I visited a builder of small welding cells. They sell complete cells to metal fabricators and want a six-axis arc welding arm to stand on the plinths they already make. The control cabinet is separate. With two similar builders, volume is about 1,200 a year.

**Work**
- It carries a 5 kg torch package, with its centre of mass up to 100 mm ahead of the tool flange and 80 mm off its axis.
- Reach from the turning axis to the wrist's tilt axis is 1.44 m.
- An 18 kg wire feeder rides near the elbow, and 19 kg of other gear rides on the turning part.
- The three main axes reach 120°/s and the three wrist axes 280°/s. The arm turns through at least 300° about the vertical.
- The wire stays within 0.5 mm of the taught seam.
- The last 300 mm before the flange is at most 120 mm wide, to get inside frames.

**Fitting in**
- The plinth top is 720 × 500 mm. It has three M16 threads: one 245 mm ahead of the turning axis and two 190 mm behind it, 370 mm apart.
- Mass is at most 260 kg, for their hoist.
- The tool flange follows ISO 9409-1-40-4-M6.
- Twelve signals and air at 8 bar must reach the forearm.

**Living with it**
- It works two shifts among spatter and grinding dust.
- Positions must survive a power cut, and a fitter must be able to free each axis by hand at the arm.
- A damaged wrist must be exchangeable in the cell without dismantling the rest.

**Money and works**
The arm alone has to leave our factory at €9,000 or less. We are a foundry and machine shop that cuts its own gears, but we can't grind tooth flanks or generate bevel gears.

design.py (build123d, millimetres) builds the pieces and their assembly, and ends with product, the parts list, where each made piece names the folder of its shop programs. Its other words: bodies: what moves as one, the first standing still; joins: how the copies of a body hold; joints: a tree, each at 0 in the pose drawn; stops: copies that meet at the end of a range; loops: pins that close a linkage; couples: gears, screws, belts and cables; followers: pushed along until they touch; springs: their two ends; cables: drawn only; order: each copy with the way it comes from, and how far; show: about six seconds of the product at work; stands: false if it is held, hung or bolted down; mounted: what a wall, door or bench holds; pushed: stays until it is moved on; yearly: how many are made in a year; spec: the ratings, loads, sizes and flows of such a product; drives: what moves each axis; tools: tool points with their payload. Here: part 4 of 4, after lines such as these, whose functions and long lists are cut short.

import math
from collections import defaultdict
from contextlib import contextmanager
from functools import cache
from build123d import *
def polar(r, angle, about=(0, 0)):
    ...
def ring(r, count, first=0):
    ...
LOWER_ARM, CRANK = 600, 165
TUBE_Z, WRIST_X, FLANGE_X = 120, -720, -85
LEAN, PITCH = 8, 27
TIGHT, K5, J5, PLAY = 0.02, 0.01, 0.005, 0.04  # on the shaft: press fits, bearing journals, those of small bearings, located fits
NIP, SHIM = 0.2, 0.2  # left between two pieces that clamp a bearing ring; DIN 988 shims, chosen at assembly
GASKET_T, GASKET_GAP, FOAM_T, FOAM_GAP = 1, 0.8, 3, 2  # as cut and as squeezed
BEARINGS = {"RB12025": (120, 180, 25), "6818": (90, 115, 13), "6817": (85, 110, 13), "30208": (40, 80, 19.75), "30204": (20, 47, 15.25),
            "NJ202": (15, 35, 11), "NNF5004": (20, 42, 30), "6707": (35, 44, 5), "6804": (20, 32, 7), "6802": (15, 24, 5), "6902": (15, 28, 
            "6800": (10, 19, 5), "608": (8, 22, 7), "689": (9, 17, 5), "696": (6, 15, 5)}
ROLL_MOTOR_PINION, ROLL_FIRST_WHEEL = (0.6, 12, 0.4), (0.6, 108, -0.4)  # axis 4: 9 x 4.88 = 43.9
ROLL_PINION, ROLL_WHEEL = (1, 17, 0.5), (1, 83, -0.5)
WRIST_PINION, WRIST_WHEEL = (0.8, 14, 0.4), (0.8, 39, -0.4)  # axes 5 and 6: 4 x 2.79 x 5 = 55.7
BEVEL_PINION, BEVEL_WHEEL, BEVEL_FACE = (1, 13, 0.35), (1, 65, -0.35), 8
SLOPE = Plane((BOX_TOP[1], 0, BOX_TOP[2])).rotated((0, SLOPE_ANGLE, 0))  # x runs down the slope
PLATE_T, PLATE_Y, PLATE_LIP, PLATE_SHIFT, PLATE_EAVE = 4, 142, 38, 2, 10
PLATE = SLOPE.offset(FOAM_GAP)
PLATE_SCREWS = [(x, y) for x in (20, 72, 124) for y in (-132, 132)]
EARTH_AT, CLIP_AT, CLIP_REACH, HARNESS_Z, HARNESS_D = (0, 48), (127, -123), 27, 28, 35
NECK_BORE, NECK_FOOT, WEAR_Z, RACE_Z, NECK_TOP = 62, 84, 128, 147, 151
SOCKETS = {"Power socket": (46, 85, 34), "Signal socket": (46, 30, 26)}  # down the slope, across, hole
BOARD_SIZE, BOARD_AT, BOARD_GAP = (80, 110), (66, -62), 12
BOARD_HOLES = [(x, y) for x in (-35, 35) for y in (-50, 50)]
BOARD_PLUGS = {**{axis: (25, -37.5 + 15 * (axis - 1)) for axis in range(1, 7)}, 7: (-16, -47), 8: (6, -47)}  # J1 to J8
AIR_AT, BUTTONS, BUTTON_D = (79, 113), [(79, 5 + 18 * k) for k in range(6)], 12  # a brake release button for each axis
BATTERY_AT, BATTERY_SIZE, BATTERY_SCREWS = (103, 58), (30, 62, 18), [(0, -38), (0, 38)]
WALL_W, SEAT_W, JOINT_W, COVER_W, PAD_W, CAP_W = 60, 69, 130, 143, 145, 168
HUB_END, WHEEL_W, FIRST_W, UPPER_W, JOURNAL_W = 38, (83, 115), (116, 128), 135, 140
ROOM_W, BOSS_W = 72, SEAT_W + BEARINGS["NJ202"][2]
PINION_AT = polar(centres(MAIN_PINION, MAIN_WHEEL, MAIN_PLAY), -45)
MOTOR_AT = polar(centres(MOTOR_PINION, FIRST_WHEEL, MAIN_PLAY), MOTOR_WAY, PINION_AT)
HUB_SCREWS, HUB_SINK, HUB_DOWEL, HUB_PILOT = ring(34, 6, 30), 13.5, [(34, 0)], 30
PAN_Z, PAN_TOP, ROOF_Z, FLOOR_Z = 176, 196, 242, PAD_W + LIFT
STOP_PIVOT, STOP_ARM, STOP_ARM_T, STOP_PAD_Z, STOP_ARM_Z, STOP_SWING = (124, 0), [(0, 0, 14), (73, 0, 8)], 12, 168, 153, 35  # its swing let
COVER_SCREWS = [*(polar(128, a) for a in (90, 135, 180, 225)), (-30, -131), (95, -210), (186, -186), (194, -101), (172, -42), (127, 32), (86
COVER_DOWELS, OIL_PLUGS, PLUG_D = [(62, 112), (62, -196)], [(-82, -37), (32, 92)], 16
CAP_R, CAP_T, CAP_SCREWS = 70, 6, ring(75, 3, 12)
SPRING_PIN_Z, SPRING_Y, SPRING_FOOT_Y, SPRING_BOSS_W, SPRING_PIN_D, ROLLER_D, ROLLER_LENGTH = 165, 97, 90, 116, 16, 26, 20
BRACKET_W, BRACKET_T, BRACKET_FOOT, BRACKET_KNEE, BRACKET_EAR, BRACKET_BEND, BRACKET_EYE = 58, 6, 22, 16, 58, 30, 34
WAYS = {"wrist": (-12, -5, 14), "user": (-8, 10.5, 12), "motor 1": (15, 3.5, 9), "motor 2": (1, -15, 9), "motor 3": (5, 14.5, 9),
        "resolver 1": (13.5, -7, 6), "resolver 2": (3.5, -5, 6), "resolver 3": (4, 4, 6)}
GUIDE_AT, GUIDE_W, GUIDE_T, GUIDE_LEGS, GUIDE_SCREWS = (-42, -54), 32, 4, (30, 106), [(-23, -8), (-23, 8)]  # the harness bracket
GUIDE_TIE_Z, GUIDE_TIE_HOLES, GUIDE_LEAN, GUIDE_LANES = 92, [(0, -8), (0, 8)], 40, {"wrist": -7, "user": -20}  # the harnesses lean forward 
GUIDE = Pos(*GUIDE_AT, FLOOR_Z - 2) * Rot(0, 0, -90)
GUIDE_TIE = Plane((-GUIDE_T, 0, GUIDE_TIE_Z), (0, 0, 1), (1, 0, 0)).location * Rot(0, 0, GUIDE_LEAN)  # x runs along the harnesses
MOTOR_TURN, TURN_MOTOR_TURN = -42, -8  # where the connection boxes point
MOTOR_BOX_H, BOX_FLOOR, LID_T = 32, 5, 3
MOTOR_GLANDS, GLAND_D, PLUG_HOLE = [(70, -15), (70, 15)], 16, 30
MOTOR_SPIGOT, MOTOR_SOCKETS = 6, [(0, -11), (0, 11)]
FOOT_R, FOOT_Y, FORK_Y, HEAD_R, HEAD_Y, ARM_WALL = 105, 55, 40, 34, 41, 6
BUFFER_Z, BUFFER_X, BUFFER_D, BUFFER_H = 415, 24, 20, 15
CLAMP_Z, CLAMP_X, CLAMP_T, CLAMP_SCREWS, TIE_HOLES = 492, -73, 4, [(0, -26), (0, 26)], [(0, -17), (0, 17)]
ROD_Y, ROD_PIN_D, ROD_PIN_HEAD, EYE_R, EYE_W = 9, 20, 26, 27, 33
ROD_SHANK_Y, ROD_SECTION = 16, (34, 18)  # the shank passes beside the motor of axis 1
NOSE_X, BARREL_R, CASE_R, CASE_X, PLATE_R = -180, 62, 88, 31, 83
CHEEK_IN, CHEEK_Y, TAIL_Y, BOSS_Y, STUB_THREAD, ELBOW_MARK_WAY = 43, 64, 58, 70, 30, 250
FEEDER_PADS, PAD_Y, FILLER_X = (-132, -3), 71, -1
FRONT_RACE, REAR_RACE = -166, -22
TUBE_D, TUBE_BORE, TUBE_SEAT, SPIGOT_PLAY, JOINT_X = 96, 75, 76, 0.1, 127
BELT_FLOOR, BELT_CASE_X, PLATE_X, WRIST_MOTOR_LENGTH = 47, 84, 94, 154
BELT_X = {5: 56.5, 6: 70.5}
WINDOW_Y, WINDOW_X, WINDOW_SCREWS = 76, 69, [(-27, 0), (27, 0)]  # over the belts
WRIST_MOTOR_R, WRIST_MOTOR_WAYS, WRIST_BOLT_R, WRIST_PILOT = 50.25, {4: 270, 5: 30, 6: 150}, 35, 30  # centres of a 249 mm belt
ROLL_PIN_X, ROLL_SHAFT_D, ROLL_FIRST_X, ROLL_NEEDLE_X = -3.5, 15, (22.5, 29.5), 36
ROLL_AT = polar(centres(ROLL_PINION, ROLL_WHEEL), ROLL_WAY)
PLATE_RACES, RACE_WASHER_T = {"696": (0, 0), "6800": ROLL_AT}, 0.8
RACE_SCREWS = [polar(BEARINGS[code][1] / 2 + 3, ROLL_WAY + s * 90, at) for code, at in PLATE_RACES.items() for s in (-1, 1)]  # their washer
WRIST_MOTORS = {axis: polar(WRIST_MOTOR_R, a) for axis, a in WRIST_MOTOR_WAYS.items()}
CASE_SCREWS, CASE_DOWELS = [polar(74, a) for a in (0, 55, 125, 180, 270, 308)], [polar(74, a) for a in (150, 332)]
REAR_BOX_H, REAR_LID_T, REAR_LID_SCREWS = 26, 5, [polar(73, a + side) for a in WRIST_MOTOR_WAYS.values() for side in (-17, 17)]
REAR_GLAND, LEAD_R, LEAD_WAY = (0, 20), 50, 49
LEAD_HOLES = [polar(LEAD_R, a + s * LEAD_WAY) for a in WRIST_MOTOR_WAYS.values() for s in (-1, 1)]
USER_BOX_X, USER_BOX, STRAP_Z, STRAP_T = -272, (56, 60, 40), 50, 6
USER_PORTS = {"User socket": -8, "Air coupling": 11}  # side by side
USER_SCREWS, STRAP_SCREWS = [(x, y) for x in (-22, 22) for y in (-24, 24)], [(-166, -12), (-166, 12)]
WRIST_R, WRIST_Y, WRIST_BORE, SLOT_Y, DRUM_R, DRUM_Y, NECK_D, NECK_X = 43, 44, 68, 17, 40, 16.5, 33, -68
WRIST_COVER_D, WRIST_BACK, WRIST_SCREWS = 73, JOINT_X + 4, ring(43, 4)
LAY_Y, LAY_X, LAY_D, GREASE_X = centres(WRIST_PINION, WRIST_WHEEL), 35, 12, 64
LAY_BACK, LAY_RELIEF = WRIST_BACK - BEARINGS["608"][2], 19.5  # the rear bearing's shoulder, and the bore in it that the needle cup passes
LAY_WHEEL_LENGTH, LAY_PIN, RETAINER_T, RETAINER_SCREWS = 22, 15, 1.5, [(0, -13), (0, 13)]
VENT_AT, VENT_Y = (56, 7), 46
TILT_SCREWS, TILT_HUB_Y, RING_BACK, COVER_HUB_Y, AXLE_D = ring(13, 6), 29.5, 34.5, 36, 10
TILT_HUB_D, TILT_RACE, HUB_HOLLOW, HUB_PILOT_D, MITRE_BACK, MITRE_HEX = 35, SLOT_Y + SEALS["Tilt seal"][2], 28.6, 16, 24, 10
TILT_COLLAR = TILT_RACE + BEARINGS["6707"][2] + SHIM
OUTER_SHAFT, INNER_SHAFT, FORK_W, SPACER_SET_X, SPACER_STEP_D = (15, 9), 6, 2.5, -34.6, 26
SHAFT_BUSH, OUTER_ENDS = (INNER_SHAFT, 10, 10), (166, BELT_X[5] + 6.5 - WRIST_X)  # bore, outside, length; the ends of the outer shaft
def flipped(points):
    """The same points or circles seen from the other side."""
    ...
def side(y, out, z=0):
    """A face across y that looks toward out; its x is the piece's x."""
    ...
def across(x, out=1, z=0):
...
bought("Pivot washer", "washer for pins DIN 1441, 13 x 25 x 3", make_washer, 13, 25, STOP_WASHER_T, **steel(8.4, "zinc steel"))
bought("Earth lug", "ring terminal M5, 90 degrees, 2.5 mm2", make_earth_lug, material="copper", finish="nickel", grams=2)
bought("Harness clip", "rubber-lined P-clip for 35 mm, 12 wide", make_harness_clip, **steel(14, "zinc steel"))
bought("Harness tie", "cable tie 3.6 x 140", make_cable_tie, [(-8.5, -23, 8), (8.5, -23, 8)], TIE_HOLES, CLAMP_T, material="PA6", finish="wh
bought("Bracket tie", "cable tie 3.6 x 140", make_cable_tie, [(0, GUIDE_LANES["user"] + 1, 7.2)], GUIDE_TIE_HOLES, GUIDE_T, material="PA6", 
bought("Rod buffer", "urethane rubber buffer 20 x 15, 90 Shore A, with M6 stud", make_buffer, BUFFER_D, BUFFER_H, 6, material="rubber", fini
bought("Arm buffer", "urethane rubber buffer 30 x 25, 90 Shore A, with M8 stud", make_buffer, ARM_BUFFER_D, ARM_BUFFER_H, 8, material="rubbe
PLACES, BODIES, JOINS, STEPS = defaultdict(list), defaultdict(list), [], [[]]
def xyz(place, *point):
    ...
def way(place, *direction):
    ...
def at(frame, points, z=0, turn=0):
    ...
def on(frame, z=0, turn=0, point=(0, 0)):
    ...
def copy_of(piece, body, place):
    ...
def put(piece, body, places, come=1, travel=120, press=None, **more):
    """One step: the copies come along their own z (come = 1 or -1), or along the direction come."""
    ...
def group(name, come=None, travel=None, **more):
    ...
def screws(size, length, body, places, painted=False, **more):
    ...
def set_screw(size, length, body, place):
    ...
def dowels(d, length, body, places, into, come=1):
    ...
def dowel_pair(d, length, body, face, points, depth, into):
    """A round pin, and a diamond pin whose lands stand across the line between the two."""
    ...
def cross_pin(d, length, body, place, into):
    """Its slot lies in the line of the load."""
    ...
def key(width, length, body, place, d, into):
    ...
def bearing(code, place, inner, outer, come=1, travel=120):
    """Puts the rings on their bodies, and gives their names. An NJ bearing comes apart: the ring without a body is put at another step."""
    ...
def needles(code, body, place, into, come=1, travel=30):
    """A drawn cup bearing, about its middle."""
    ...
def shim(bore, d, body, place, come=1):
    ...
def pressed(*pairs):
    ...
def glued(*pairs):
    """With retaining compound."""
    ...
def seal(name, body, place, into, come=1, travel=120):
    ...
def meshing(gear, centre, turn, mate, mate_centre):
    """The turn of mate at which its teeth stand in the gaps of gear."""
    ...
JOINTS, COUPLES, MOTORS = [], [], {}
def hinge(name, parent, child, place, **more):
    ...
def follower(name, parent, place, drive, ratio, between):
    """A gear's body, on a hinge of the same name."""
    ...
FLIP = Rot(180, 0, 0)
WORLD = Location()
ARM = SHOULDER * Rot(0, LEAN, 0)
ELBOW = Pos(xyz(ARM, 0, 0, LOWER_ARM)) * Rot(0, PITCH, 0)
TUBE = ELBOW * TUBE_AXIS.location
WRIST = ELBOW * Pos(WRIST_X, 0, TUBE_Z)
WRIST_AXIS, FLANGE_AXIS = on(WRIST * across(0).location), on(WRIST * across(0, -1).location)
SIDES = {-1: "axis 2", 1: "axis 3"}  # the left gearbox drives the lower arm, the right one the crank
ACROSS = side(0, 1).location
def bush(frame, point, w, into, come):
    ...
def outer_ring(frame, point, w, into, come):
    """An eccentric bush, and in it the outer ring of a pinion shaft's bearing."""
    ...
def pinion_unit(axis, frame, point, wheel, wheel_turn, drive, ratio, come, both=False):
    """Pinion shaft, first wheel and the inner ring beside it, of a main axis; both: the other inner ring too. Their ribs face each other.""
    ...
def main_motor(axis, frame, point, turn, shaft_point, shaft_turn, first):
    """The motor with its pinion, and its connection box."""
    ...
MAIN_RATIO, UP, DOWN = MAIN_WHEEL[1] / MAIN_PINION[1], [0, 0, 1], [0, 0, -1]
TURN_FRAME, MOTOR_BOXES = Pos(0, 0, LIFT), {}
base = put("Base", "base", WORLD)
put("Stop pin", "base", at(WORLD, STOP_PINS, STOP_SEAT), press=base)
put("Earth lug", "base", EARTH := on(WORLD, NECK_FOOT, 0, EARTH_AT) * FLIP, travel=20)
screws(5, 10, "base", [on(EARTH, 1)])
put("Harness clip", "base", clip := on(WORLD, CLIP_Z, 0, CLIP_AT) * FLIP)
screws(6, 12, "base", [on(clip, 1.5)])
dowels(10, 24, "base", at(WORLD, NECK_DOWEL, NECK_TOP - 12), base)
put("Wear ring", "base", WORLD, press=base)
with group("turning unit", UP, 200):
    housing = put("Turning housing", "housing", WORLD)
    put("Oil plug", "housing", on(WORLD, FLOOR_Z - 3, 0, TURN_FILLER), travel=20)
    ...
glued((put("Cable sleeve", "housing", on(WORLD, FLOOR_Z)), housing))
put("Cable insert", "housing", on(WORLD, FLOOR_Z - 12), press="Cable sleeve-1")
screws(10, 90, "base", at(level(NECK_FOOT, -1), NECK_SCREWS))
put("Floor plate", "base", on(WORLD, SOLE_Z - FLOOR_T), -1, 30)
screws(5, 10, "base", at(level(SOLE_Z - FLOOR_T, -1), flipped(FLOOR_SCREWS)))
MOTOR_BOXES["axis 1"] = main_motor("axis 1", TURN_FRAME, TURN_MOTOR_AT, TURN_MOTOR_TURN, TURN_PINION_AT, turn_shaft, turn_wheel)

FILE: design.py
# ---- Harness bracket
put("Harness bracket", "housing", GUIDE)
screws(5, 10, "housing", at(GUIDE, GUIDE_SCREWS, GUIDE_T))
put("Bracket tie", "housing", GUIDE * GUIDE_TIE, in_place="tied")

# ---- Lower spring pivots
for out in SIDES:
    spring_at = on(gearbox_face(0, out), 0, 0, handed([(0, SPRING_PIN_Z)], out)[0])
    put("Spring pin", "housing", spring_at, -1, 30, housing)
    put("Spring roller", "housing", on(spring_at, SPRING_FOOT_Y), -1, 30)
    put("Spring washer", "housing", end := on(spring_at, SPRING_FOOT_Y - ROLLER_LENGTH / 2 - 0.3) * FLIP, travel=20)
    screws(8, 16, "housing", [on(end, 2)])

# ---- Lower arm, crank and rod
CRANK_AT = on(gearbox_face(0, 1), 0, PITCH)
ROD_AT = Plane(xyz(CRANK_AT, CRANK, 0, ROD_Y), way(ARM), (0, -1, 0)).location
with group("lower arm", way(ARM), 400):
    arm = put("Lower arm", "lower arm", ARM)
    third = bearing("6818", on(ARM * ACROSS, FOOT_Y - BEARINGS["6818"][2]), "crank", "lower arm")
    elbow_races = [bearing("30204", on(ARM * Pos(0, 0, LOWER_ARM) * side(0, out).location, HEAD_Y - 15), "upper arm", "lower arm") for out in SIDES]
    pressed((third[1], arm), *((rings[1], arm) for rings in elbow_races))
    for out in SIDES:
        put("Bearing shield", "upper arm", on(ARM * Pos(0, 0, LOWER_ARM) * side(0, out).location, CONE_Y), travel=20)
    put("Rod buffer", "lower arm", ARM * Pos(BUFFER_X, ROD_SHANK_Y, BUFFER_Z) * Rot(0, 90, 0), travel=30)
    for s in (-1, 1):
        put("Arm buffer", "lower arm", ARM * buffer_seat(s).location, travel=30)
    clamp = ARM * Plane((CLAMP_X, 0, CLAMP_Z), (0, 0, 1), (-1, 0, 0)).location
    put("Cable clamp", "lower arm", clamp)
    screws(5, 12, "lower arm", at(clamp, CLAMP_SCREWS, CLAMP_T), True)
    put("Harness tie", "lower arm", clamp, in_place="tied")
    with group("linkage", way(ARM, 1, 0, 0), 250):
        rod = put("Parallel rod", "rod", ROD_AT)
        rod_races = [bearing("NNF5004", on(ROD_AT, -BEARINGS["NNF5004"][2] / 2, 0, (x, 0)), body, "rod") for x, body in ((0, "crank"), (LOWER_ARM, "upper arm"))]
        crank = put("Crank", "crank", CRANK_AT)
        pin = put("Crank pin", "crank", on(CRANK_AT, 0, 0, (CRANK, 0)), -1, press=crank)
        pressed((rod_races[0][0], pin), *((rings[1], rod) for rings in rod_races))

# ---- Shoulder gearboxes
for out, axis in SIDES.items():
    frame, here = on(gearbox_face(0, out)), lambda points: handed(points, out)
    body, link, turn = ("lower arm", arm, -LEAN) if out < 0 else ("crank", crank, PITCH)
    seal("Shoulder seal", "housing", on(frame, WALL_W + 0.5), housing)
    shaft_at, motor_at = here([PINION_AT])[0], here([MOTOR_AT])[0]
    low_bush = bush(frame, shaft_at, SEAT_W, housing, 1)
    low = bearing("NJ202", on(frame, BOSS_W, 0, shaft_at) * FLIP, axis + " pinion shaft", "housing", -1)  # whole, as its rib doesn't pass the output wheel
    dowels(10, 24, body, at(on(frame, 0, turn), HUB_DOWEL, HUB_END - 11), link)
    with group(axis + " output wheel", way(frame), 150):
        wheel = put("Output wheel", body, on(frame, 0, turn))
        inside = bearing("6818", on(frame, SEAT_W), body, "housing", -1)
    put("Sealing washer", body, at(on(frame, 0, turn), HUB_SCREWS, WHEEL_W[1] - HUB_SINK), travel=20)
    screws(10, 80, body, at(on(frame, 0, turn), HUB_SCREWS, WHEEL_W[1] - HUB_SINK + 1.5))
    shaft_turn, shaft, first = pinion_unit(axis, frame, shaft_at, wheel, turn, "axis 2" if out < 0 else "crank", -out * MAIN_RATIO, 1)
    put("End cap", "housing", on(frame, WALL_W + 0.5, 0, bush_at(shaft_at)[0]), -1, 15, housing)  # where the anvil stood
    spring_at = on(frame, 0, 0, here([(0, SPRING_PIN_Z)])[0])
    dowel_pair(8, 20, "housing", on(frame, JOINT_W), here(COVER_DOWELS), 10, housing)
    with group(axis + " cover", way(frame), 120):
        cover = put(("Left" if out < 0 else "Right") + " gearbox cover", "housing", frame)
        outer_ring(frame, shaft_at, UPPER_W, cover, -1)
    screws(8, 25, "housing", at(frame, here(COVER_SCREWS), COVER_W - 2), True)
    outside = bearing("30208", on(frame, JOURNAL_W + BEARINGS["30208"][2]) * FLIP, body, "housing", -1)
    pressed((inside[0], wheel), (inside[1], housing), (outside[0], wheel), (outside[1], cover), (low[0], shaft), (low[1], low_bush),
            *([(third[0], wheel)] if out > 0 else []))
    with group(axis + " preload disc", way(frame), 60):
        put("Preload disc", "housing", preload := on(frame, JOURNAL_W + BEARINGS["30208"][2]))
        put("Cap seal", "housing", on(preload, 4.15), in_place="opened")
    put("Bearing cap", "housing", on(frame, CAP_W, -out * 12))
    screws(5, 16, "housing", at(frame, here(CAP_SCREWS), CAP_W + CAP_T), True)
    put("Oil plug", "housing", at(frame, here(OIL_PLUGS), COVER_W + 3))
    put("Lifting bracket", "housing", on(spring_at, JOINT_W, -out * 90) * Pos(BRACKET_KNEE, 0, 0))
    screws(10, 20, "housing", [on(spring_at, JOINT_W + BRACKET_T)], True)
    MOTOR_BOXES[axis] = main_motor(axis, frame, motor_at, -out * MOTOR_TURN, shaft_at, shaft_turn, first)

# ---- Upper arm, built on the bench
BEVEL_RATIO, WRIST_RATIO = BEVEL_WHEEL[1] / BEVEL_PINION[1], WRIST_WHEEL[1] / WRIST_PINION[1]
LAY_TURN = {-1: 0, 1: 180 / BEVEL_PINION[1]}
SHAFT_TURN = {out: meshing(WRIST_WHEEL, (out * LAY_Y, 0), turn + 180 * (out < 0), WRIST_PINION, (0, 0)) for out, turn in LAY_TURN.items()}
bought("Tilt pulley", "timing pulley HTD 3M, 72 teeth, 9 mm belt, bore 15 with flat", make_large_pulley, OUTER_SHAFT[0] + J5 + TIGHT, 0.8, 0, material="aluminium 6061", finish="aluminium", grams=115)
bought("Flange pulley", "timing pulley HTD 3M, 72 teeth, 9 mm belt, bore 6 with flat", make_large_pulley, INNER_SHAFT, 0.5, SHAFT_TURN[1] - WRIST_MOTOR_WAYS[6],
       material="aluminium 6061", finish="aluminium", grams=120)
BACK, FRONT = way(TUBE), way(TUBE, 0, 0, -1)
with group("upper arm", way(ARM), 250):
    elbow = put("Elbow housing", "upper arm", ELBOW)
    front_race = bearing("6817", on(TUBE, FRONT_RACE), "tube", "upper arm", -1)
    seal("Tube seal", "upper arm", on(TUBE, NOSE_X), elbow, -1)
    tube = put("Arm tube", "tube", TUBE, -1, 250)
    rear_race = bearing("6817", on(TUBE, REAR_RACE), "tube", "upper arm")
    put("Tube nut", "tube", nut_at := on(TUBE, -9, 90))
    set_screw(4, 4, "tube", on(nut_at * across(46, 1, 4).location))
    with group("roll wheel", BACK, 120):
        roll_wheel = put("Roll wheel", "tube", TUBE, press=tube)
        dowels(5, 10, "tube", [on(TUBE * across(31, 1, ROLL_PIN_X).location)], roll_wheel)
    shaft_race = bearing("6802", on(TUBE, 7.5), "axis 5 shaft", "tube")
    with group("outer shaft", FRONT, 700):
        outer = put("Outer shaft", "axis 5 shaft", on(WRIST_AXIS, 0, WRIST_MOTOR_WAYS[5]))
        put("Shaft bush", "axis 5 shaft", on(WRIST_AXIS, OUTER_ENDS[0]), -1, 20, outer)
        put("Shaft bush", "axis 5 shaft", on(WRIST_AXIS, OUTER_ENDS[1] - SHAFT_BUSH[2]), 1, 20, outer)
        tilt_pinion = put("Tilt pinion", "axis 5 shaft", on(WRIST_AXIS, 0, SHAFT_TURN[-1]), -1, press=outer)
        carrier_race = bearing("6804", on(WRIST_AXIS, 164), "axis 5 shaft", "tube", -1)
        glued((carrier_race[1], put("Shaft carrier", "tube", WRIST_AXIS, -1, press=tube)))
    seal("Shaft seal", "tube", on(TUBE, 13), roll_wheel)
    dowels(4, 12, "tube", at(WRIST_AXIS, [polar(43, -45)], JOINT_X - 6), tube, -1)
    with group("wrist", FRONT, 100):
        wrist = put("Wrist housing", "tube", WRIST)
        with group("flange pinion", BACK, 40):
            flange_pinion = put("Flange pinion", "axis 6 shaft", inner_at := on(WRIST_AXIS, 0, SHAFT_TURN[1]))
            cross_pin(FORK_W, 8, "axis 6 shaft", on(inner_at, WRIST_BACK - 2.5), flange_pinion)
            nose = bearing("689", on(WRIST_AXIS, WRIST_BACK - 5), "axis 6 shaft", "tube", -1)
        lay = {}
        for out, body in ((1, "axis 6 pinion shaft"), (-1, "axis 5 pinion shaft")):
            place = on(WRIST_AXIS, 0, LAY_TURN[out], (out * LAY_Y, 0))
            with group(body, BACK, 140):
                bevel = put("Bevel pinion shaft", body, place)
                needles("HK1212", "tube", on(place, LAY_X + 6), wrist, travel=130)  # just behind the teeth
            rings = bearing("608", on(place, LAY_BACK), body, "tube")
            glued((rings[0], bevel))
            pressed((rings[1], wrist))
            set_screw(6, 20, "tube", WRIST * Pos(GREASE_X, out * LAY_Y, -32) * FLIP)
            set_screw(4, 6, "tube", on(WRIST * side(out * VENT_Y, out).location, 0, 0, handed([VENT_AT], out)[0]))
            lay[out] = [body, place, bevel]
        put("Bearing plate", "tube", on(WRIST_AXIS, WRIST_BACK), travel=40)
        screws(3, 6, "tube", at(WRIST_AXIS, RETAINER_SCREWS, WRIST_BACK + RETAINER_T))
        for out, (body, place, _) in lay.items():
            seat = on(place, WRIST_BACK) if out > 0 else on(place, WRIST_BACK + LAY_WHEEL_LENGTH, 180) * FLIP
            lay[out].append(spur := put("Wrist wheel", body, seat, BACK))
            cross_pin(3, 14, body, on(seat, LAY_PIN), spur)
        left, right = on(WRIST * side(0, -1).location), on(WRIST * side(0, 1).location)
        for frame in (left, right):
            seal("Tilt seal", "tube", on(frame, SLOT_Y), wrist, travel=40)
        tilt = put("Tilt body", "wrist", WRIST, FRONT)
        with group("tilt hub", way(left), 100):
            hub = put("Tilt hub", "wrist", left, press=tilt)
            shim(TILT_HUB_D, 38, "wrist", on(left, TILT_COLLAR - SHIM), -1)
            pressed(*zip(bearing("6707", on(left, TILT_RACE), "wrist", "tube", -1), (hub, wrist)))
        dowels(6, 24, "wrist", [on(WRIST, HUB_HOLLOW / 2 + 0.2)], tilt)
        pressed(*zip(bearing("6707", on(right, TILT_RACE), "wrist", "tube"), (hub, wrist)))
        shim(TILT_HUB_D, 38, "wrist", on(right, TILT_COLLAR - SHIM))
        JOINS.append([put("Hub circlip", "wrist", on(right, TILT_COLLAR), travel=30), hub, "snap"])
        with group("flange", FRONT, 100):
            flange = put("Tool flange", "flange", FLANGE_AXIS)
            seal("Flange seal", "wrist", on(FLANGE_AXIS, -NECK_X - 0.5) * FLIP, tilt)
            nose_race = bearing("6902", on(FLANGE_AXIS, 56), "flange", "wrist", -1)
            put("Flange spacer", "wrist", on(FLANGE_AXIS, 31), -1)
            root_race = bearing("6902", on(FLANGE_AXIS, MITRE_BACK), "flange", "wrist", -1)
            shim(12, 18, "flange", on(FLANGE_AXIS, MITRE_BACK - SHIM), -1)
            flange_mitre = put("Flange mitre", "flange", FLANGE_AXIS, -1, press=flange)
            put("Mitre washer", "flange", on(FLANGE_AXIS, 11), -1)
            screws(4, 10, "flange", [on(FLANGE_AXIS, 11) * FLIP])
        set_screw(4, 6, "wrist", WRIST * Pos(SPACER_SET_X, 0, SPACER_STEP_D / 2 + 6))
        tilt_wheel = put("Tilt bevel wheel", "wrist", on(left, LAY_Y))
        screws(4, 12, "wrist", at(left, TILT_SCREWS, RING_BACK - 1.5))
        axle = put("Tilt axle", "tube", left)
        with group("idler", way(right), 60):
            idler_mitre = put("Idler mitre", "idler", right)
            needles("HK1010", "idler", on(right, MITRE_BACK - 5.2), idler_mitre)
            shim(AXLE_D, 16, "idler", on(right, MITRE_BACK))
        with group("idler wheel", way(right), 60):
            idler_wheel = put("Idler bevel wheel", "idler wheel", on(right, LAY_Y))
            needles("HK1010", "idler wheel", on(right, TILT_HUB_Y), idler_wheel)
        put("Thrust washer", "tube", on(right, COVER_HUB_Y - 1 - SHIM))
        shim(AXLE_D, 16, "tube", on(right, COVER_HUB_Y - SHIM))
        for frame in (left, right):
            put("Wrist cover", "tube", frame)
            screws(5, 12, "tube", [on(frame, WRIST_Y)], True)
    for x, y in WRIST_SCREWS:  # each drops into its pocket, then runs back into the tube
        screws(5, 20, "tube", [on(WRIST_AXIS, JOINT_X - 10, 0, (x, y)) * FLIP], True, path=[way(WRIST_AXIS, 0, 0, -22), way(WRIST_AXIS, x, y, 0)])
    roll_turn = meshing(ROLL_WHEEL, (0, 0), 0, ROLL_PINION, ROLL_AT)
    with group("axis 4 pinion shaft", BACK, 100):
        roll_shaft = put("Roll pinion shaft", "axis 4 pinion shaft", roll_at := on(TUBE, 0, roll_turn, ROLL_AT))
        key(3, 8, "axis 4 pinion shaft", on(roll_at, (ROLL_FIRST_X[0] + CASE_X) / 2), ROLL_SHAFT_D, roll_shaft)
        roll_first = put("Roll first wheel", "axis 4 pinion shaft", roll_at, press=roll_shaft)
    dowel_pair(5, 14, "upper arm", on(TUBE, CASE_X), CASE_DOWELS, 7, elbow)
    with group("belt case", BACK, 120):
        case = put("Belt case", "upper arm", TUBE)
        case_race = bearing("6002", on(roll_at, CASE_X), "axis 4 pinion shaft", "upper arm", -1)
        needles("HK0908", "upper arm", on(TUBE, ROLL_NEEDLE_X + 4, 0, WRIST_MOTORS[4]), case)
    for name, point, z in (("Shaft seal", (0, 0), BELT_FLOOR - 1), ("Shaft seal", ROLL_AT, BELT_FLOOR - 1), ("Pinion seal", WRIST_MOTORS[4], BELT_FLOOR)):
        seal(name, "upper arm", on(TUBE, z, 0, point) * FLIP, case, -1)
    inner = put("Inner shaft", "axis 6 shaft", inner_at, travel=700)
    belts = {}
    for axis, piece, shaft in ((5, "Tilt pulley", outer), (6, "Flange pulley", inner)):
        place = on(TUBE, BELT_X[axis], WRIST_MOTOR_WAYS[axis])
        belts[axis] = put(piece, f"axis {axis} shaft", place), put("Timing belt", "upper arm", place, in_place="wound")
        glued((belts[axis][0], shaft))  # the flat drives it
    dowel_pair(5, 14, "upper arm", on(TUBE, BELT_CASE_X), CASE_DOWELS, 7, case)
    with group("motor plate", BACK, 60):
        plate = put("Motor plate", "upper arm", TUBE)
        tail_race = bearing("696", on(TUBE, BELT_CASE_X), "axis 6 shaft", "upper arm", -1)
        plate_race = bearing("6800", on(roll_at, BELT_CASE_X), "axis 4 pinion shaft", "upper arm", -1)
        put("Retaining washer", "upper arm", at(plate_front := on(TUBE, BELT_CASE_X) * FLIP, flipped(RACE_SCREWS)), travel=20)
        screws(3, 6, "upper arm", at(plate_front, flipped(RACE_SCREWS), RACE_WASHER_T))
    screws(5, 65, "upper arm", at(TUBE, CASE_SCREWS, PLATE_X - 5.5))
    for axis, point in WRIST_MOTORS.items():
        body, place = f"axis {axis} rotor", on(TUBE, PLATE_X, WRIST_MOTOR_WAYS[axis], point)
        spin = on(TUBE, 0, meshing(ROLL_FIRST_WHEEL, ROLL_AT, roll_turn, ROLL_MOTOR_PINION, point) if axis == 4 else WRIST_MOTOR_WAYS[axis], point)
        with group(f"axis {axis} motor", BACK, 120):
            MOTORS[f"axis {axis}"] = [copy_of("Wrist motor", "upper arm", place), copy_of("Wrist rotor", body, on(spin, PLATE_X))]
            STEPS[-1].append({"put": MOTORS[f"axis {axis}"]})
            driver = put("Roll motor pinion", body, spin, -1) if axis == 4 else put("Small pulley", body, on(spin, BELT_X[axis]), -1)
            set_screw(4, 4, body, on(spin * across(7.5, 1, 66 if axis == 4 else BELT_X[axis] + 10).location))
        screws(4, 16, "upper arm", at(place, ring(WRIST_BOLT_R, 4, 45), 7), True)
        hinge(body, "upper arm", body, place)
        COUPLES.append({"follows": body, "drive": "axis 4 pinion shaft", "ratio": -ROLL_FIRST_WHEEL[1] / ROLL_MOTOR_PINION[1], "between": [driver, roll_first]} if axis == 4 else
                       {"follows": body, "drive": f"axis {axis} shaft", "between": [driver, belts[axis][0]], "belt": belts[axis][1]})
    put("Belt lid", "upper arm", window := TUBE * side(WINDOW_Y, 1, WINDOW_X).location)
    screws(4, 10, "upper arm", at(window, WINDOW_SCREWS, LID_T), True)
    REAR_AT = on(TUBE, PLATE_X + WRIST_MOTOR_LENGTH)
    with group("rear box", BACK, 120):
        put("Rear box", "upper arm", REAR_AT)
        for k, (lead, _) in enumerate(LEADS.values()):
            put(lead + " socket", "upper arm", at(REAR_AT * FLIP, flipped(LEAD_HOLES[k::2])), travel=15)
    screws(4, 12, "upper arm", at(REAR_AT, rear_box_screws(), BOX_FLOOR))
    for angle in WRIST_MOTOR_WAYS.values():  # each plug comes in between two motors
        for s, (lead, _) in LEADS.items():
            put(lead + " plug", "upper arm", on(REAR_AT, -3, 0, polar(LEAD_R, angle + s * LEAD_WAY)) * FLIP, path=[way(REAR_AT, 0, 0, -12), way(REAR_AT, *polar(70, angle + s * 60), 0)])
    put("Rear gasket", "upper arm", on(REAR_AT, REAR_BOX_H))
    put("Rear lid", "upper arm", rear_lid_at := on(REAR_AT, REAR_BOX_H + GASKET_GAP))
    screws(4, 12, "upper arm", at(rear_lid_at, REAR_LID_SCREWS, REAR_LID_T), True)
    put("Harness gland", "upper arm", on(rear_lid_at, REAR_LID_T, 0, REAR_GLAND))
    put("Oil plug", "upper arm", ELBOW * Pos(FILLER_X, 0, TUBE_Z + 83))
    USER_AT = ELBOW * Pos(USER_BOX_X, 0, STRAP_Z - STRAP_T - USER_BOX[2])
    with group("user box", way(ELBOW, 0, 0, -1), 60):
        put("User box", "upper arm", USER_AT)
        put("Harness gland", "upper arm", on(USER_AT * across(USER_BOX[0] / 2, 1, 22).location))
        for name, y in USER_PORTS.items():
            put(name, "upper arm", on(USER_AT * across(-USER_BOX[0] / 2, -1, 22).location, 0, 0, (y, 0)))
        put("User strap", "upper arm", on(ELBOW, STRAP_Z - STRAP_T))
        screws(4, 12, "upper arm", at(USER_AT, USER_SCREWS, USER_BOX[2] + STRAP_T), True)
    screws(5, 12, "upper arm", at(on(ELBOW, STRAP_Z - STRAP_T) * FLIP, STRAP_SCREWS), True)
pressed(*((rings[0], shaft) for rings, shaft in ((front_race, tube), (rear_race, tube), (shaft_race, outer), (carrier_race, tilt_pinion), (nose_race, flange), (root_race, flange), (nose, flange_pinion))),
        *((rings[1], seat) for rings, seat in ((front_race, elbow), (rear_race, elbow), (shaft_race, roll_wheel), (nose_race, tilt), (root_race, tilt), (nose, wrist),
                                               (case_race, case), (plate_race, plate), (tail_race, plate))))
glued((case_race[0], roll_shaft), (plate_race[0], roll_shaft), (tail_race[0], inner))  # these slide onto their shafts, so that no ball is pressed through

# ---- Elbow stubs, rod pin and springs
SPRINGS = []
for (out, axis), rings in zip(SIDES.items(), elbow_races):
    frame = on(ELBOW * side(0, out).location)
    pressed((rings[0], put("Elbow stub", "upper arm", frame)))
    put("Stub nut", "upper arm", on(frame, BOSS_Y))
    put("Spring roller", "upper arm", on(frame, SPRING_Y))
    put("Spring washer", "upper arm", end := on(frame, SPRING_Y + ROLLER_LENGTH / 2 + 0.3))
    screws(8, 16, "upper arm", [on(end, 2)])
    low, high = Vector(xyz(SHOULDER, 0, out * SPRING_FOOT_Y, SPRING_PIN_Z)), Vector(xyz(frame, 0, 0, SPRING_Y))
    spring = put("Balancing spring", "housing", on(Plane(low, (high - low).cross(Vector(0, 1, 0)), high - low), -SPRING_EYE), [0, out, 0])
    SPRINGS.append({"copy": spring, "from": ["housing", list(low)], "to": ["upper arm", list(high)]})
TAIL = on(ELBOW * ACROSS, 0, 0, (CRANK, 0))
pressed((rod_races[1][0], put("Rod pin", "upper arm", TAIL, travel=130, press=elbow)))

# ---- Connector plate with the measuring board
UNDER_PLATE = PLATE.location * FLIP
BOARD = on(UNDER_PLATE, BOARD_GAP, 0, flipped([BOARD_AT])[0])
put("Plate gasket", "base", SLOPE.location)
with group("connector plate", way(SLOPE.location), 120):
    put("Connector plate", "base", on(PLATE, 0, 180, (-PLATE_SHIFT, 0)))
    for name, (x, y, _) in SOCKETS.items():
        put(name, "base", on(PLATE, PLATE_T, 0, (x, y)))
    screws(4, 8, "base", at(PLATE, SOCKET_BOLTS, PLATE_T + 4))
    put("Air coupling", "base", on(PLATE, PLATE_T, 0, AIR_AT))
    for axis, place in enumerate(at(PLATE, BUTTONS, PLATE_T), 1):
        name = f"brake button {axis}"
        STEPS[-1].append({"put": [copy_of("Brake button body", "base", place), copy_of("Brake button", name, place)], "from": way(place), "travel": 30})
        put("Brake button nut", "base", place, -1, 25)
        JOINTS.append({"name": name, "type": "slide", "on": "base", "moves": name, "at": xyz(place, 0, 0, 1.5), "axis": way(place, 0, 0, -1), "range": [0, 1.5]})
    put("Standoff", "base", at(BOARD, BOARD_HOLES, -BOARD_GAP))
    put("Measuring board", "base", BOARD)
    screws(3, 6, "base", at(BOARD, BOARD_HOLES, 1.6))
    put("Backup battery", "base", BATTERY := on(UNDER_PLATE, 0, 0, flipped([BATTERY_AT])[0]))
    screws(4, 8, "base", at(BATTERY, BATTERY_SCREWS, 4))
screws(5, 14, "base", at(PLATE, PLATE_SCREWS, PLATE_T))

# ======== Axes ========
hinge("axis 1", "base", "housing", on(WORLD, RACE_Z + 12), range=[-170, 170])
hinge("axis 2", "housing", "lower arm", SHOULDER * ACROSS, range=[-70 - LEAN, 70 - LEAN])
hinge("axis 3", "lower arm", "upper arm", ELBOW * ACROSS, range=[-70 - PITCH + LEAN, 65 - PITCH + LEAN])
hinge("axis 4", "upper arm", "tube", on(TUBE, REAR_RACE), range=[-150, 150])
hinge("axis 5", "tube", "wrist", WRIST * ACROSS, range=[-115, 115])
hinge("axis 6", "wrist", "flange", on(FLANGE_AXIS, 43), range=[-300, 300], after={"axis 2": 0, "axis 3": 0, "axis 5": 0})  # it turns at any angle of the others
hinge("stop arm", "housing", "stop arm", on(STOP_AT, STOP_ARM_T / 2), range=[-STOP_SWING, STOP_SWING])
hinge("crank", "housing", "crank", on(CRANK_AT, SEAT_W))
hinge("rod", "crank", "rod", on(CRANK_AT, ROD_Y, 0, (CRANK, 0)))
follower("axis 4 pinion shaft", "upper arm", on(roll_at, BELT_FLOOR), "axis 4", -ROLL_WHEEL[1] / ROLL_PINION[1], [roll_shaft, roll_wheel])
follower("idler", "wrist", on(right, MITRE_BACK - 5), "axis 6", -1, [idler_mitre, flange_mitre])
hinge("idler wheel", "tube", "idler wheel", on(right, TILT_HUB_Y))  # the mitre's dogs turn it, so it moves with axis 5 and axis 6
for out, axis, drive, wheel, pinion in ((-1, 5, "axis 5", tilt_wheel, tilt_pinion), (1, 6, "idler wheel", idler_wheel, flange_pinion)):
    body, place, bevel, spur = lay[out]
    follower(body, "tube", on(place, GREASE_X), drive, -out * BEVEL_RATIO, [bevel, wheel])
    follower(f"axis {axis} shaft", "tube", on(WRIST_AXIS, 164), body, -WRIST_RATIO, [pinion, spur])  # its belt also runs when axis 4 turns


def in_order(items, name, needs, known):
    """Each item after the one that it needs."""
    out, known, left = [], set(known), list(items)
    while left:
        out += (ready := [item for item in left if item[needs] in known])
        known |= {item[name] for item in ready}
        left = [item for item in left if item not in ready]
    return out


def drive(axis, rated, peak, speed, **more):
    return {"joint": axis, "by": MOTORS[axis], "rated": rated, "peak": peak, "speed": speed, "brake": True, **more}

# The cabinet holds the six drives, the brake contactor and the two-channel stop circuit, which cuts the drives and the brake rail.
# Motor rail: 3 x 260 V from the drives, on 18 pins of the power socket; axes 1 to 3: 4.5 A rated, 11 A peak on 0.75 mm2; axes 4 to 6: 0.9 A rated, 2.7 A peak on 0.25 mm2.
# Brake rail: 24 V from the brake contactor, on one pin of the power socket, to the resting contact of each brake button; 0.5 A a main brake, 0.3 A a wrist brake.
# Release rail: 24 V, 1 A that the stop circuit leaves on, or from a hand-held supply, on one pin to each button's working contact; a third pin is the brakes' return.
# Each button's common contact feeds the brake of its axis, by a pair in the motor's cable: held down, it frees that axis alone.
# Logic rail: 24 V, 0.3 A from the cabinet, by the signal socket to J7 of the measuring board, which makes 12 V and 3.3 V and sends the angles back on RS-485.
# Earth: a core in each motor's cable, and a 2.5 mm2 wire from the power socket to a screw of its own in the base.
# Backup rail: 7.2 V, 2 mA from the battery to J8, for the turn counters.
# Main motor cables, 9 across: 4 x 0.75 and 2 x 0.34 mm2, to the motor plug. Resolver cables, 6 across: four screened pairs of 0.14 mm2 for resolver and thermistor, from J1 to J3 to the resolver plug.
# Wrist harness, 14 across: 18 x 0.25 mm2 for three motors and brakes, and twelve pairs of 0.08 mm2 from J4 to J6; it ends on the six sockets of the rear box.
# User harness: 12 signals (60 V, 2 A) from the signal socket and a hose (8 bar) from the air coupling, to the user box.
CABLES, GREY, BLACK = [], "#dcdcd8 plastic", "black rubber"


def via(body, frame, *points):
    """Points of a cable in a frame; the three numbers after a point, if any, are its direction there."""
    return [(body, xyz(frame, *p[:3]), way(frame, *p[3:]) if p[3:] else None) for p in points]


def cable(d, finish, *runs):
    points, through = [point for run in runs for point in run], []
    for k, (body, point, heading) in enumerate(points):
        if not heading:
            before, after = (Vector(points[k + 1][1]) - Vector(point)), (Vector(point) - Vector(points[k - 1][1]))
            heading = before.normalized() * after.length + after.normalized() * before.length
        through.append([body, point, [round(v, 4) for v in Vector(heading).normalized()]])
    CABLES.append({"d": d, "finish": finish, "through": through})


def riser(name):
    """Through the clip, round a loose loop on the floor plate and up through axis 1 to the insert: the 340 degrees of twist spread over 0.75 m."""
    (x, y, _), tight, lane = WAYS[name], 0.82, CLIP_AT[1] + CLIP_REACH
    u, v, z = tight * x, tight * y, HARNESS_Z - tight * x
    return (via("base", WORLD, (CLIP_AT[0] + 35, lane - v, z, -1, 0, 0), (CLIP_AT[0] - 10, lane - v, z, -1, 0, 0), (-110, lane - v, z, -1, 0, 0), (-110 + lane / 2 - v, lane / 2, z, 0, 1, 0),
                (-110, v, z, 1, 0, 0), (-56, v, z, 1, 0, 0), (u, v, HARNESS_Z + 56, 0, 0, 1)) + via("housing", WORLD, (x, y, FLOOR_Z - 14, 0, 0, 1), (x, y, FLOOR_Z + 5, 0, 0, 1)))


def past_crank(name):
    """Through the tie of the harness bracket."""
    return via("housing", GUIDE * GUIDE_TIE, (0, 0, GUIDE_LANES[name], 1, 0, 0))


def from_socket(name, u, v):
    x, y, _ = SOCKETS[name]
    return via("base", PLATE.location, (x + u, y + v, PLATE_T - 18, 0, 0, -1))


def from_board(plug):
    return via("base", BOARD, (*BOARD_PLUGS[plug], 1.6, 0, 0, 1))


def to_motor(axis, gland):
    return via("housing", MOTOR_BOXES[axis], (*MOTOR_GLANDS[gland], -22, 0, 0, 1), (*MOTOR_GLANDS[gland], BOX_FLOOR, 0, 0, 1))


def to_clip(name):
    """From the connection box to the side of the clip, and on along the riser up through axis 1."""
    x, y, _ = WAYS[name]
    return via("base", WORLD, (222, -52 - y, HARNESS_Z + 14 - x)) + riser(name)


cable(9, GREY, from_socket("Power socket", -9, 6), to_clip("motor 1"), via("housing", WORLD, (48, 10, 296), (110, 16, 296), (168, -18, 305)), to_motor("axis 1", 1))
cable(6, GREY, from_board(1), riser("resolver 1"), via("housing", WORLD, (44, -4, 292), (110, 3, 296), (160, -24, 288), (178, -62, 312)), to_motor("axis 1", 0))
for out, axis, socket_at in ((-1, "axis 2", (-2, -10)), (1, "axis 3", (-10, -3))):
    lane = lambda z, *plan_points: via("housing", WORLD, *((x, out * y, z) for x, y in plan_points))
    cable(9, GREY, from_socket("Power socket", *socket_at), to_clip("motor " + axis[-1]), lane(298, (24, 40)), lane(286, (52, 82), (70, 140), (52, 205)), to_motor(axis, int(out < 0)))
    cable(6, GREY, from_board(int(axis[-1])), riser("resolver " + axis[-1]), lane(312, (20, 32)), lane(276, (48, 84), (66, 140), (40, 205)), to_motor(axis, int(out > 0)))
for box in MOTOR_BOXES.values():  # without their sheaths, from the glands to the plugs
    for (x, y), (_, v) in zip(MOTOR_GLANDS, MOTOR_SOCKETS):
        cable(4.5, GREY, via("housing", box, (x, y, BOX_FLOOR, 0, 0, 1), (x - 18, y, 23, -1, 0, 0), (20, v, MOTOR_SPIGOT + 12, -1, 0, 0)))
cable(14, BLACK, from_socket("Power socket", 7, 3), to_clip("wrist"), past_crank("wrist"),  # wrist harness
      via("lower arm", ARM, (20, -4, -60), (-22, -9, 40, 0, 0, 1), (-49, -7.5, CLAMP_Z, 0, 0, 1), (12, -9, 540, 1, 0, 0)),
      via("upper arm", ELBOW, (201, -10, -90), (287, -4, -58), (339, 0, 5), (346, 0, 95, 0, 0, 1)),
      via("upper arm", REAR_AT, (*REAR_GLAND, REAR_BOX_H + REAR_LID_T + 22, 0, 0, -1), (*REAR_GLAND, REAR_BOX_H - 4, 0, 0, -1)))
cable(12, BLACK, from_socket("Signal socket", 4, 3), to_clip("user"), past_crank("user"),  # user harness
      via("lower arm", ARM, (-26, -4, -72), (-44, -6, 40, 0, 0, 1), (-49, 6.5, CLAMP_Z, 0, 0, 1), (12, 12, 538, 1, 0.1, 0)),
      via("upper arm", ELBOW, (100, 26, -36), (108, 36, 28), (56, 72, 56), (-30, 78, 52), (-110, 70, 24), (-170, 22, 28)), via("upper arm", USER_AT, (USER_BOX[0] / 2 + 21, 0, 22, -1, 0, 0), (USER_BOX[0] / 2 - 8, 0, 22, -1, 0, 0)))
cable(3.5, "#7fae2a plastic", from_socket("Power socket", 6, -9), via("base", WORLD, (190, 66, 44, -1, 0, 0), (34, 56, 36, -1, 0, 0)), via("base", EARTH, (0, -7.5, 12, 0, 0, -1)))
for plug in (4, 5, 6):  # these join the wrist harness at the clip
    cable(4, GREY, from_board(plug), via("base", WORLD, (CLIP_AT[0] + 35, CLIP_AT[1] + CLIP_REACH + 4 * (plug - 4), HARNESS_Z + 10, -1, 0, 0)), riser("wrist")[1:2])
cable(5, GREY, from_socket("Signal socket", -5, -5), via("base", BOARD, (-20, -66, 40), (*BOARD_PLUGS[7], 1.6, 0, 0, -1)))
for u, colour in ((-1.25, "red plastic"), (1.25, "black plastic")):
    cable(1.6, colour, via("base", BATTERY, (4 * u, 20, BATTERY_SIZE[2], 0, 0, 1)), via("base", BOARD, (20 + 3 * u, -62, 26), (BOARD_PLUGS[8][0] + u, BOARD_PLUGS[8][1], 1.6, 0, 0, -1)))
for d, colour, y in ((5, GREY, USER_PORTS["User socket"]), (6, "blue plastic", USER_PORTS["Air coupling"])):  # in the user box, to the socket and the air coupling
    cable(d, colour, via("upper arm", USER_AT, (USER_BOX[0] / 2 - 8, y / 4, 22, -1, 0, 0), (5 - USER_BOX[0] / 2, y, 22, -1, 0, 0)))
cable(6, "blue plastic", via("base", PLATE.location, (*AIR_AT, PLATE_T - 5, 0, 0, -1)), via("base", WORLD, (262, 84, 76), (222, -62, HARNESS_Z + 22, -1, -1.5, -0.3)))
for x, y in BUTTONS:  # both rails from the power socket, and on to the motor's cable
    for u, colour in ((-2.5, "red plastic"), (0, "orange plastic")):
        cable(1.6, colour, from_socket("Power socket", 10 + u, -4), via("base", PLATE.location, (x - 14 + u, y, -36), (x + u, y, PLATE_T - 22, 0, 0, 1)))
    cable(1.6, "red plastic", via("base", PLATE.location, (x + 2.5, y, PLATE_T - 22, 0, 0, -1)), via("base", WORLD, (222, -52, HARNESS_Z + 14, -1, -1.5, -0.3)))
for axis, angle in WRIST_MOTOR_WAYS.items():  # motor and brake on one side of each wrist motor, resolver on the other
    for s in (-1, 1):
        motor, hole = on(TUBE, PLATE_X, angle, WRIST_MOTORS[axis]), polar(LEAD_R, angle + s * LEAD_WAY)
        cable(5, GREY, via("upper arm", motor, (12, 29.5 * s, 15, 0, s, 0.5), (10, 42 * s, 45)), via("upper arm", REAR_AT, (*hole, -33, 0, 0, 1)))
        cable(4, GREY, via("upper arm", REAR_AT, (*hole, BOX_FLOOR, 0, 0, 1), (*REAR_GLAND, REAR_BOX_H - 4, REAR_GLAND[0] - hole[0], REAR_GLAND[1] - hole[1], 0)))


@cache
def shape(piece):
    maker, *sizes = MAKERS[piece]
    return maker(*sizes)


def copies(piece):
    return [place * shape(piece) for place in PLACES[piece]]


if __name__ == "__main__":
    assembly = Compound(children=[
        *copies("Base"),  # Base
        *copies("Stop pin"),  # Stop pin
        *copies("Earth lug"),  # Earth lug
        *copies("Screw M5x10"),  # Screw M5x10
        *copies("Harness clip"),  # Harness clip
        *copies("Screw M6x12"),  # Screw M6x12
        *copies("Dowel 10x24"),  # Dowel 10x24
        *copies("Wear ring"),  # Wear ring
        *copies("Turning housing"),  # Turning housing
        *copies("Cable sleeve"),  # Cable sleeve
        *copies("Cable insert"),  # Cable insert
        *copies("Oil plug"),  # Oil plug
        *copies("Eccentric bush"),  # Eccentric bush
        *copies("Pinion shaft"),  # Pinion shaft
        *copies("Key 6x16"),  # Key 6x16
        *copies("First wheel"),  # First wheel
        *copies("Bearing NJ202 inner ring"),  # Bearing NJ202 inner ring
        *copies("Bearing NJ202 outer ring"),  # Bearing NJ202 outer ring
        *copies("End cap"),  # End cap
        *copies("Fixed gear"),  # Fixed gear
        *copies("Sleeve seal"),  # Sleeve seal
        *copies("Dowel 8x20"),  # Dowel 8x20
        *copies("Diamond pin 8x20"),  # Diamond pin 8x20
        *copies("Gear pan"),  # Gear pan
        *copies("Painted screw M8x25"),  # Painted screw M8x25
        *copies("Bearing RB12025 inner ring"),  # Bearing RB12025 inner ring
        *copies("Bearing RB12025 outer ring"),  # Bearing RB12025 outer ring
        *copies("Seal ring"),  # Seal ring
        *copies("Turning seal"),  # Turning seal
        *copies("Painted screw M6x20"),  # Painted screw M6x20
        *copies("Pivot washer"),  # Pivot washer
        *copies("Stop arm"),  # Stop arm
        *copies("Pivot screw"),  # Pivot screw
        *copies("Screw M10x90"),  # Screw M10x90
        *copies("Floor plate"),  # Floor plate
        *copies("Main motor"),  # Main motor
        *copies("Main rotor"),  # Main rotor
        *copies("Motor pinion"),  # Motor pinion
        *copies("Slotted pin 3x20"),  # Slotted pin 3x20
        *copies("Painted screw M8x16"),  # Painted screw M8x16
        *copies("Motor box"),  # Motor box
        *copies("Motor gland"),  # Motor gland
        *copies("Screw M5x12"),  # Screw M5x12
        *copies("Resolver plug"),  # Resolver plug
        *copies("Motor plug"),  # Motor plug
        *copies("Motor gasket"),  # Motor gasket
        *copies("Motor lid"),  # Motor lid
        *copies("Painted screw M4x12"),  # Painted screw M4x12
        *copies("Lid plug"),  # Lid plug
        *copies("Harness bracket"),  # Harness bracket
        *copies("Bracket tie"),  # Bracket tie
        *copies("Spring pin"),  # Spring pin
        *copies("Spring roller"),  # Spring roller
        *copies("Spring washer"),  # Spring washer
        *copies("Screw M8x16"),  # Screw M8x16
        *copies("Lower arm"),  # Lower arm
        *copies("Bearing 6818 inner ring"),  # Bearing 6818 inner ring
        *copies("Bearing 6818 outer ring"),  # Bearing 6818 outer ring
        *copies("Bearing 30204 inner ring"),  # Bearing 30204 inner ring
        *copies("Bearing 30204 outer ring"),  # Bearing 30204 outer ring
        *copies("Bearing shield"),  # Bearing shield
        *copies("Rod buffer"),  # Rod buffer
        *copies("Arm buffer"),  # Arm buffer
        *copies("Cable clamp"),  # Cable clamp
        *copies("Painted screw M5x12"),  # Painted screw M5x12
        *copies("Harness tie"),  # Harness tie
        *copies("Parallel rod"),  # Parallel rod
        *copies("Bearing NNF5004 inner ring"),  # Bearing NNF5004 inner ring
        *copies("Bearing NNF5004 outer ring"),  # Bearing NNF5004 outer ring
        *copies("Crank"),  # Crank
        *copies("Crank pin"),  # Crank pin
        *copies("Shoulder seal"),  # Shoulder seal
        *copies("Output wheel"),  # Output wheel
        *copies("Sealing washer"),  # Sealing washer
        *copies("Screw M10x80"),  # Screw M10x80
        *copies("Left gearbox cover"),  # Left gearbox cover
        *copies("Bearing 30208 inner ring"),  # Bearing 30208 inner ring
        *copies("Bearing 30208 outer ring"),  # Bearing 30208 outer ring
        *copies("Preload disc"),  # Preload disc
        *copies("Cap seal"),  # Cap seal
        *copies("Bearing cap"),  # Bearing cap
        *copies("Painted screw M5x16"),  # Painted screw M5x16
        *copies("Lifting bracket"),  # Lifting bracket
        *copies("Painted screw M10x20"),  # Painted screw M10x20
        *copies("Right gearbox cover"),  # Right gearbox cover
        *copies("Elbow housing"),  # Elbow housing
        *copies("Bearing 6817 inner ring"),  # Bearing 6817 inner ring
        *copies("Bearing 6817 outer ring"),  # Bearing 6817 outer ring
        *copies("Tube seal"),  # Tube seal
        *copies("Arm tube"),  # Arm tube
        *copies("Tube nut"),  # Tube nut
        *copies("Set screw M4x4"),  # Set screw M4x4
        *copies("Roll wheel"),  # Roll wheel
        *copies("Dowel 5x10"),  # Dowel 5x10
        *copies("Bearing 6802 inner ring"),  # Bearing 6802 inner ring
        *copies("Bearing 6802 outer ring"),  # Bearing 6802 outer ring
        *copies("Outer shaft"),  # Outer shaft
        *copies("Shaft bush"),  # Shaft bush
        *copies("Tilt pinion"),  # Tilt pinion
        *copies("Bearing 6804 inner ring"),  # Bearing 6804 inner ring
        *copies("Bearing 6804 outer ring"),  # Bearing 6804 outer ring
        *copies("Shaft carrier"),  # Shaft carrier
        *copies("Shaft seal"),  # Shaft seal
        *copies("Dowel 4x12"),  # Dowel 4x12
        *copies("Wrist housing"),  # Wrist housing
        *copies("Flange pinion"),  # Flange pinion
        *copies("Slotted pin 2.5x8"),  # Slotted pin 2.5x8
        *copies("Bearing 689 inner ring"),  # Bearing 689 inner ring
        *copies("Bearing 689 outer ring"),  # Bearing 689 outer ring
        *copies("Bevel pinion shaft"),  # Bevel pinion shaft
        *copies("Needle cup HK1212"),  # Needle cup HK1212
        *copies("Needle cage HK1212"),  # Needle cage HK1212
        *copies("Bearing 608 inner ring"),  # Bearing 608 inner ring
        *copies("Bearing 608 outer ring"),  # Bearing 608 outer ring
        *copies("Set screw M6x20"),  # Set screw M6x20
        *copies("Set screw M4x6"),  # Set screw M4x6
        *copies("Bearing plate"),  # Bearing plate
        *copies("Screw M3x6"),  # Screw M3x6
        *copies("Wrist wheel"),  # Wrist wheel
        *copies("Slotted pin 3x14"),  # Slotted pin 3x14
        *copies("Tilt seal"),  # Tilt seal
        *copies("Tilt body"),  # Tilt body
        *copies("Tilt hub"),  # Tilt hub
        *copies("Shim 35x38"),  # Shim 35x38
        *copies("Bearing 6707 inner ring"),  # Bearing 6707 inner ring
        *copies("Bearing 6707 outer ring"),  # Bearing 6707 outer ring
        *copies("Dowel 6x24"),  # Dowel 6x24
        *copies("Hub circlip"),  # Hub circlip
        *copies("Tool flange"),  # Tool flange
        *copies("Flange seal"),  # Flange seal
        *copies("Bearing 6902 inner ring"),  # Bearing 6902 inner ring
        *copies("Bearing 6902 outer ring"),  # Bearing 6902 outer ring
        *copies("Flange spacer"),  # Flange spacer
        *copies("Shim 12x18"),  # Shim 12x18
        *copies("Flange mitre"),  # Flange mitre
        *copies("Mitre washer"),  # Mitre washer
        *copies("Screw M4x10"),  # Screw M4x10
        *copies("Tilt bevel wheel"),  # Tilt bevel wheel
        *copies("Screw M4x12"),  # Screw M4x12
        *copies("Tilt axle"),  # Tilt axle
        *copies("Idler mitre"),  # Idler mitre
        *copies("Needle cup HK1010"),  # Needle cup HK1010
        *copies("Needle cage HK1010"),  # Needle cage HK1010
        *copies("Shim 10x16"),  # Shim 10x16
        *copies("Idler bevel wheel"),  # Idler bevel wheel
        *copies("Thrust washer"),  # Thrust washer
        *copies("Wrist cover"),  # Wrist cover
        *copies("Painted screw M5x20"),  # Painted screw M5x20
        *copies("Roll pinion shaft"),  # Roll pinion shaft
        *copies("Key 3x8"),  # Key 3x8
        *copies("Roll first wheel"),  # Roll first wheel
        *copies("Dowel 5x14"),  # Dowel 5x14
        *copies("Diamond pin 5x14"),  # Diamond pin 5x14
        *copies("Belt case"),  # Belt case
        *copies("Bearing 6002 inner ring"),  # Bearing 6002 inner ring
        *copies("Bearing 6002 outer ring"),  # Bearing 6002 outer ring
        *copies("Needle cup HK0908"),  # Needle cup HK0908
        *copies("Needle cage HK0908"),  # Needle cage HK0908
        *copies("Pinion seal"),  # Pinion seal
        *copies("Inner shaft"),  # Inner shaft
        *copies("Tilt pulley"),  # Tilt pulley
        *copies("Timing belt"),  # Timing belt
        *copies("Flange pulley"),  # Flange pulley
        *copies("Motor plate"),  # Motor plate
        *copies("Bearing 696 inner ring"),  # Bearing 696 inner ring
        *copies("Bearing 696 outer ring"),  # Bearing 696 outer ring
        *copies("Bearing 6800 inner ring"),  # Bearing 6800 inner ring
        *copies("Bearing 6800 outer ring"),  # Bearing 6800 outer ring
        *copies("Retaining washer"),  # Retaining washer
        *copies("Screw M5x65"),  # Screw M5x65
        *copies("Wrist motor"),  # Wrist motor
        *copies("Wrist rotor"),  # Wrist rotor
        *copies("Roll motor pinion"),  # Roll motor pinion
        *copies("Painted screw M4x16"),  # Painted screw M4x16
        *copies("Small pulley"),  # Small pulley
        *copies("Belt lid"),  # Belt lid
        *copies("Painted screw M4x10"),  # Painted screw M4x10
        *copies("Rear box"),  # Rear box
        *copies("Lead socket"),  # Lead socket
        *copies("Resolver lead socket"),  # Resolver lead socket
        *copies("Lead plug"),  # Lead plug
        *copies("Resolver lead plug"),  # Resolver lead plug
        *copies("Rear gasket"),  # Rear gasket
        *copies("Rear lid"),  # Rear lid
        *copies("Harness gland"),  # Harness gland
        *copies("User box"),  # User box
        *copies("User socket"),  # User socket
        *copies("Air coupling"),  # Air coupling
        *copies("User strap"),  # User strap
        *copies("Elbow stub"),  # Elbow stub
        *copies("Stub nut"),  # Stub nut
        *copies("Balancing spring"),  # Balancing spring
        *copies("Rod pin"),  # Rod pin
        *copies("Plate gasket"),  # Plate gasket
        *copies("Connector plate"),  # Connector plate
        *copies("Power socket"),  # Power socket
        *copies("Signal socket"),  # Signal socket
        *copies("Screw M4x8"),  # Screw M4x8
        *copies("Brake button body"),  # Brake button body
        *copies("Brake button"),  # Brake button
        *copies("Brake button nut"),  # Brake button nut
        *copies("Standoff"),  # Standoff
        *copies("Measuring board"),  # Measuring board
        *copies("Backup battery"),  # Backup battery
        *copies("Screw M5x14"),  # Screw M5x14
    ])

product = {
    "name": "Six-axis arc welding robot, 5 kg, 1.44 m",
    "yearly": 1200,
    "pieces": PIECES,
    "bodies": dict(BODIES),
    "joins": JOINS,
    "joints": in_order(JOINTS, "moves", "on", ["base"]),
    "loops": [{"between": ["rod", "upper arm"], "at": xyz(TAIL, 0, 0, ROD_Y), "axis": [0, 1, 0]},
              {"between": ["idler", "idler wheel"], "at": xyz(right, 10, 0, MITRE_BACK + 2), "axis": [0, 1, 0]}],  # two dogs in slots, not a pin
    "stops": [{"joint": "stop arm", "at": s * STOP_SWING, "between": [stop_arm, pan]} for s in (-1, 1)],
    "followers": [{"joint": "stop arm", "between": [stop_arm, "Stop pin-1", "Stop pin-2"], "pushed": True}],
    "couples": in_order(COUPLES, "follows", "drive", [*MOTORS, "crank", "idler wheel"]),
    "springs": SPRINGS,  # from the axis of one roller to that of the other; the hooks lie 16 further out
    "cables": CABLES,
    # Axes 1 to 3: 4 N m x 123.75 x 0.93; axis 4: 0.64 N m x 43.9 x 0.93; axes 5 and 6: 0.64 N m x 55.7; the controller limits each motor's current to the peak torque given here
    # The motor of axis 6 turns with axis 4 too
    "drives": [drive("axis 1", 450, 1100, 120), drive("axis 2", 450, 1100, 120), drive("axis 3", 450, 1100, 120, **{"with": "axis 2"}), drive("axis 4", 25, 45, 280),
               drive("axis 5", 20, 30, 280, **{"with": "axis 4"}), drive("axis 6", 8, 12, 280, **{"with": "axis 5"})],
    "tools": [{"on": flange, "at": xyz(FLANGE_AXIS, 0, 0, -FLANGE_X), "payload_kg": 5}],
    "order": STEPS[0],
    "stands": False,
    "mounted": [base],
    "show": [{"move": {"axis 1": 35, "axis 2": -30, "axis 3": -20, "axis 5": -55}, "seconds": 1.3},
             {"move": {"axis 1": 5, "axis 2": -22, "axis 3": -28, "axis 4": 30, "axis 6": 150}, "seconds": 1.2, "steady": True},
             {"move": {"axis 1": -30, "axis 2": -36, "axis 3": -12, "axis 4": -40, "axis 5": -70, "axis 6": -170}, "seconds": 1.5, "steady": True},
             {"move": {"axis 1": 0, "axis 2": 15, "axis 3": -35, "axis 4": 115, "axis 5": 50, "axis 6": 0}, "seconds": 1.3},
             {"move": {"axis 2": 0, "axis 3": 0, "axis 4": 0, "axis 5": 0}, "seconds": 1}],
    "spec": {"grams": 225000, "mates": [[flange, "PCD 40"]],
             "loads": [{"on": flange, "newtons": 50}, {"on": elbow, "newtons": 180}, {"on": housing, "newtons": 190}]},
}
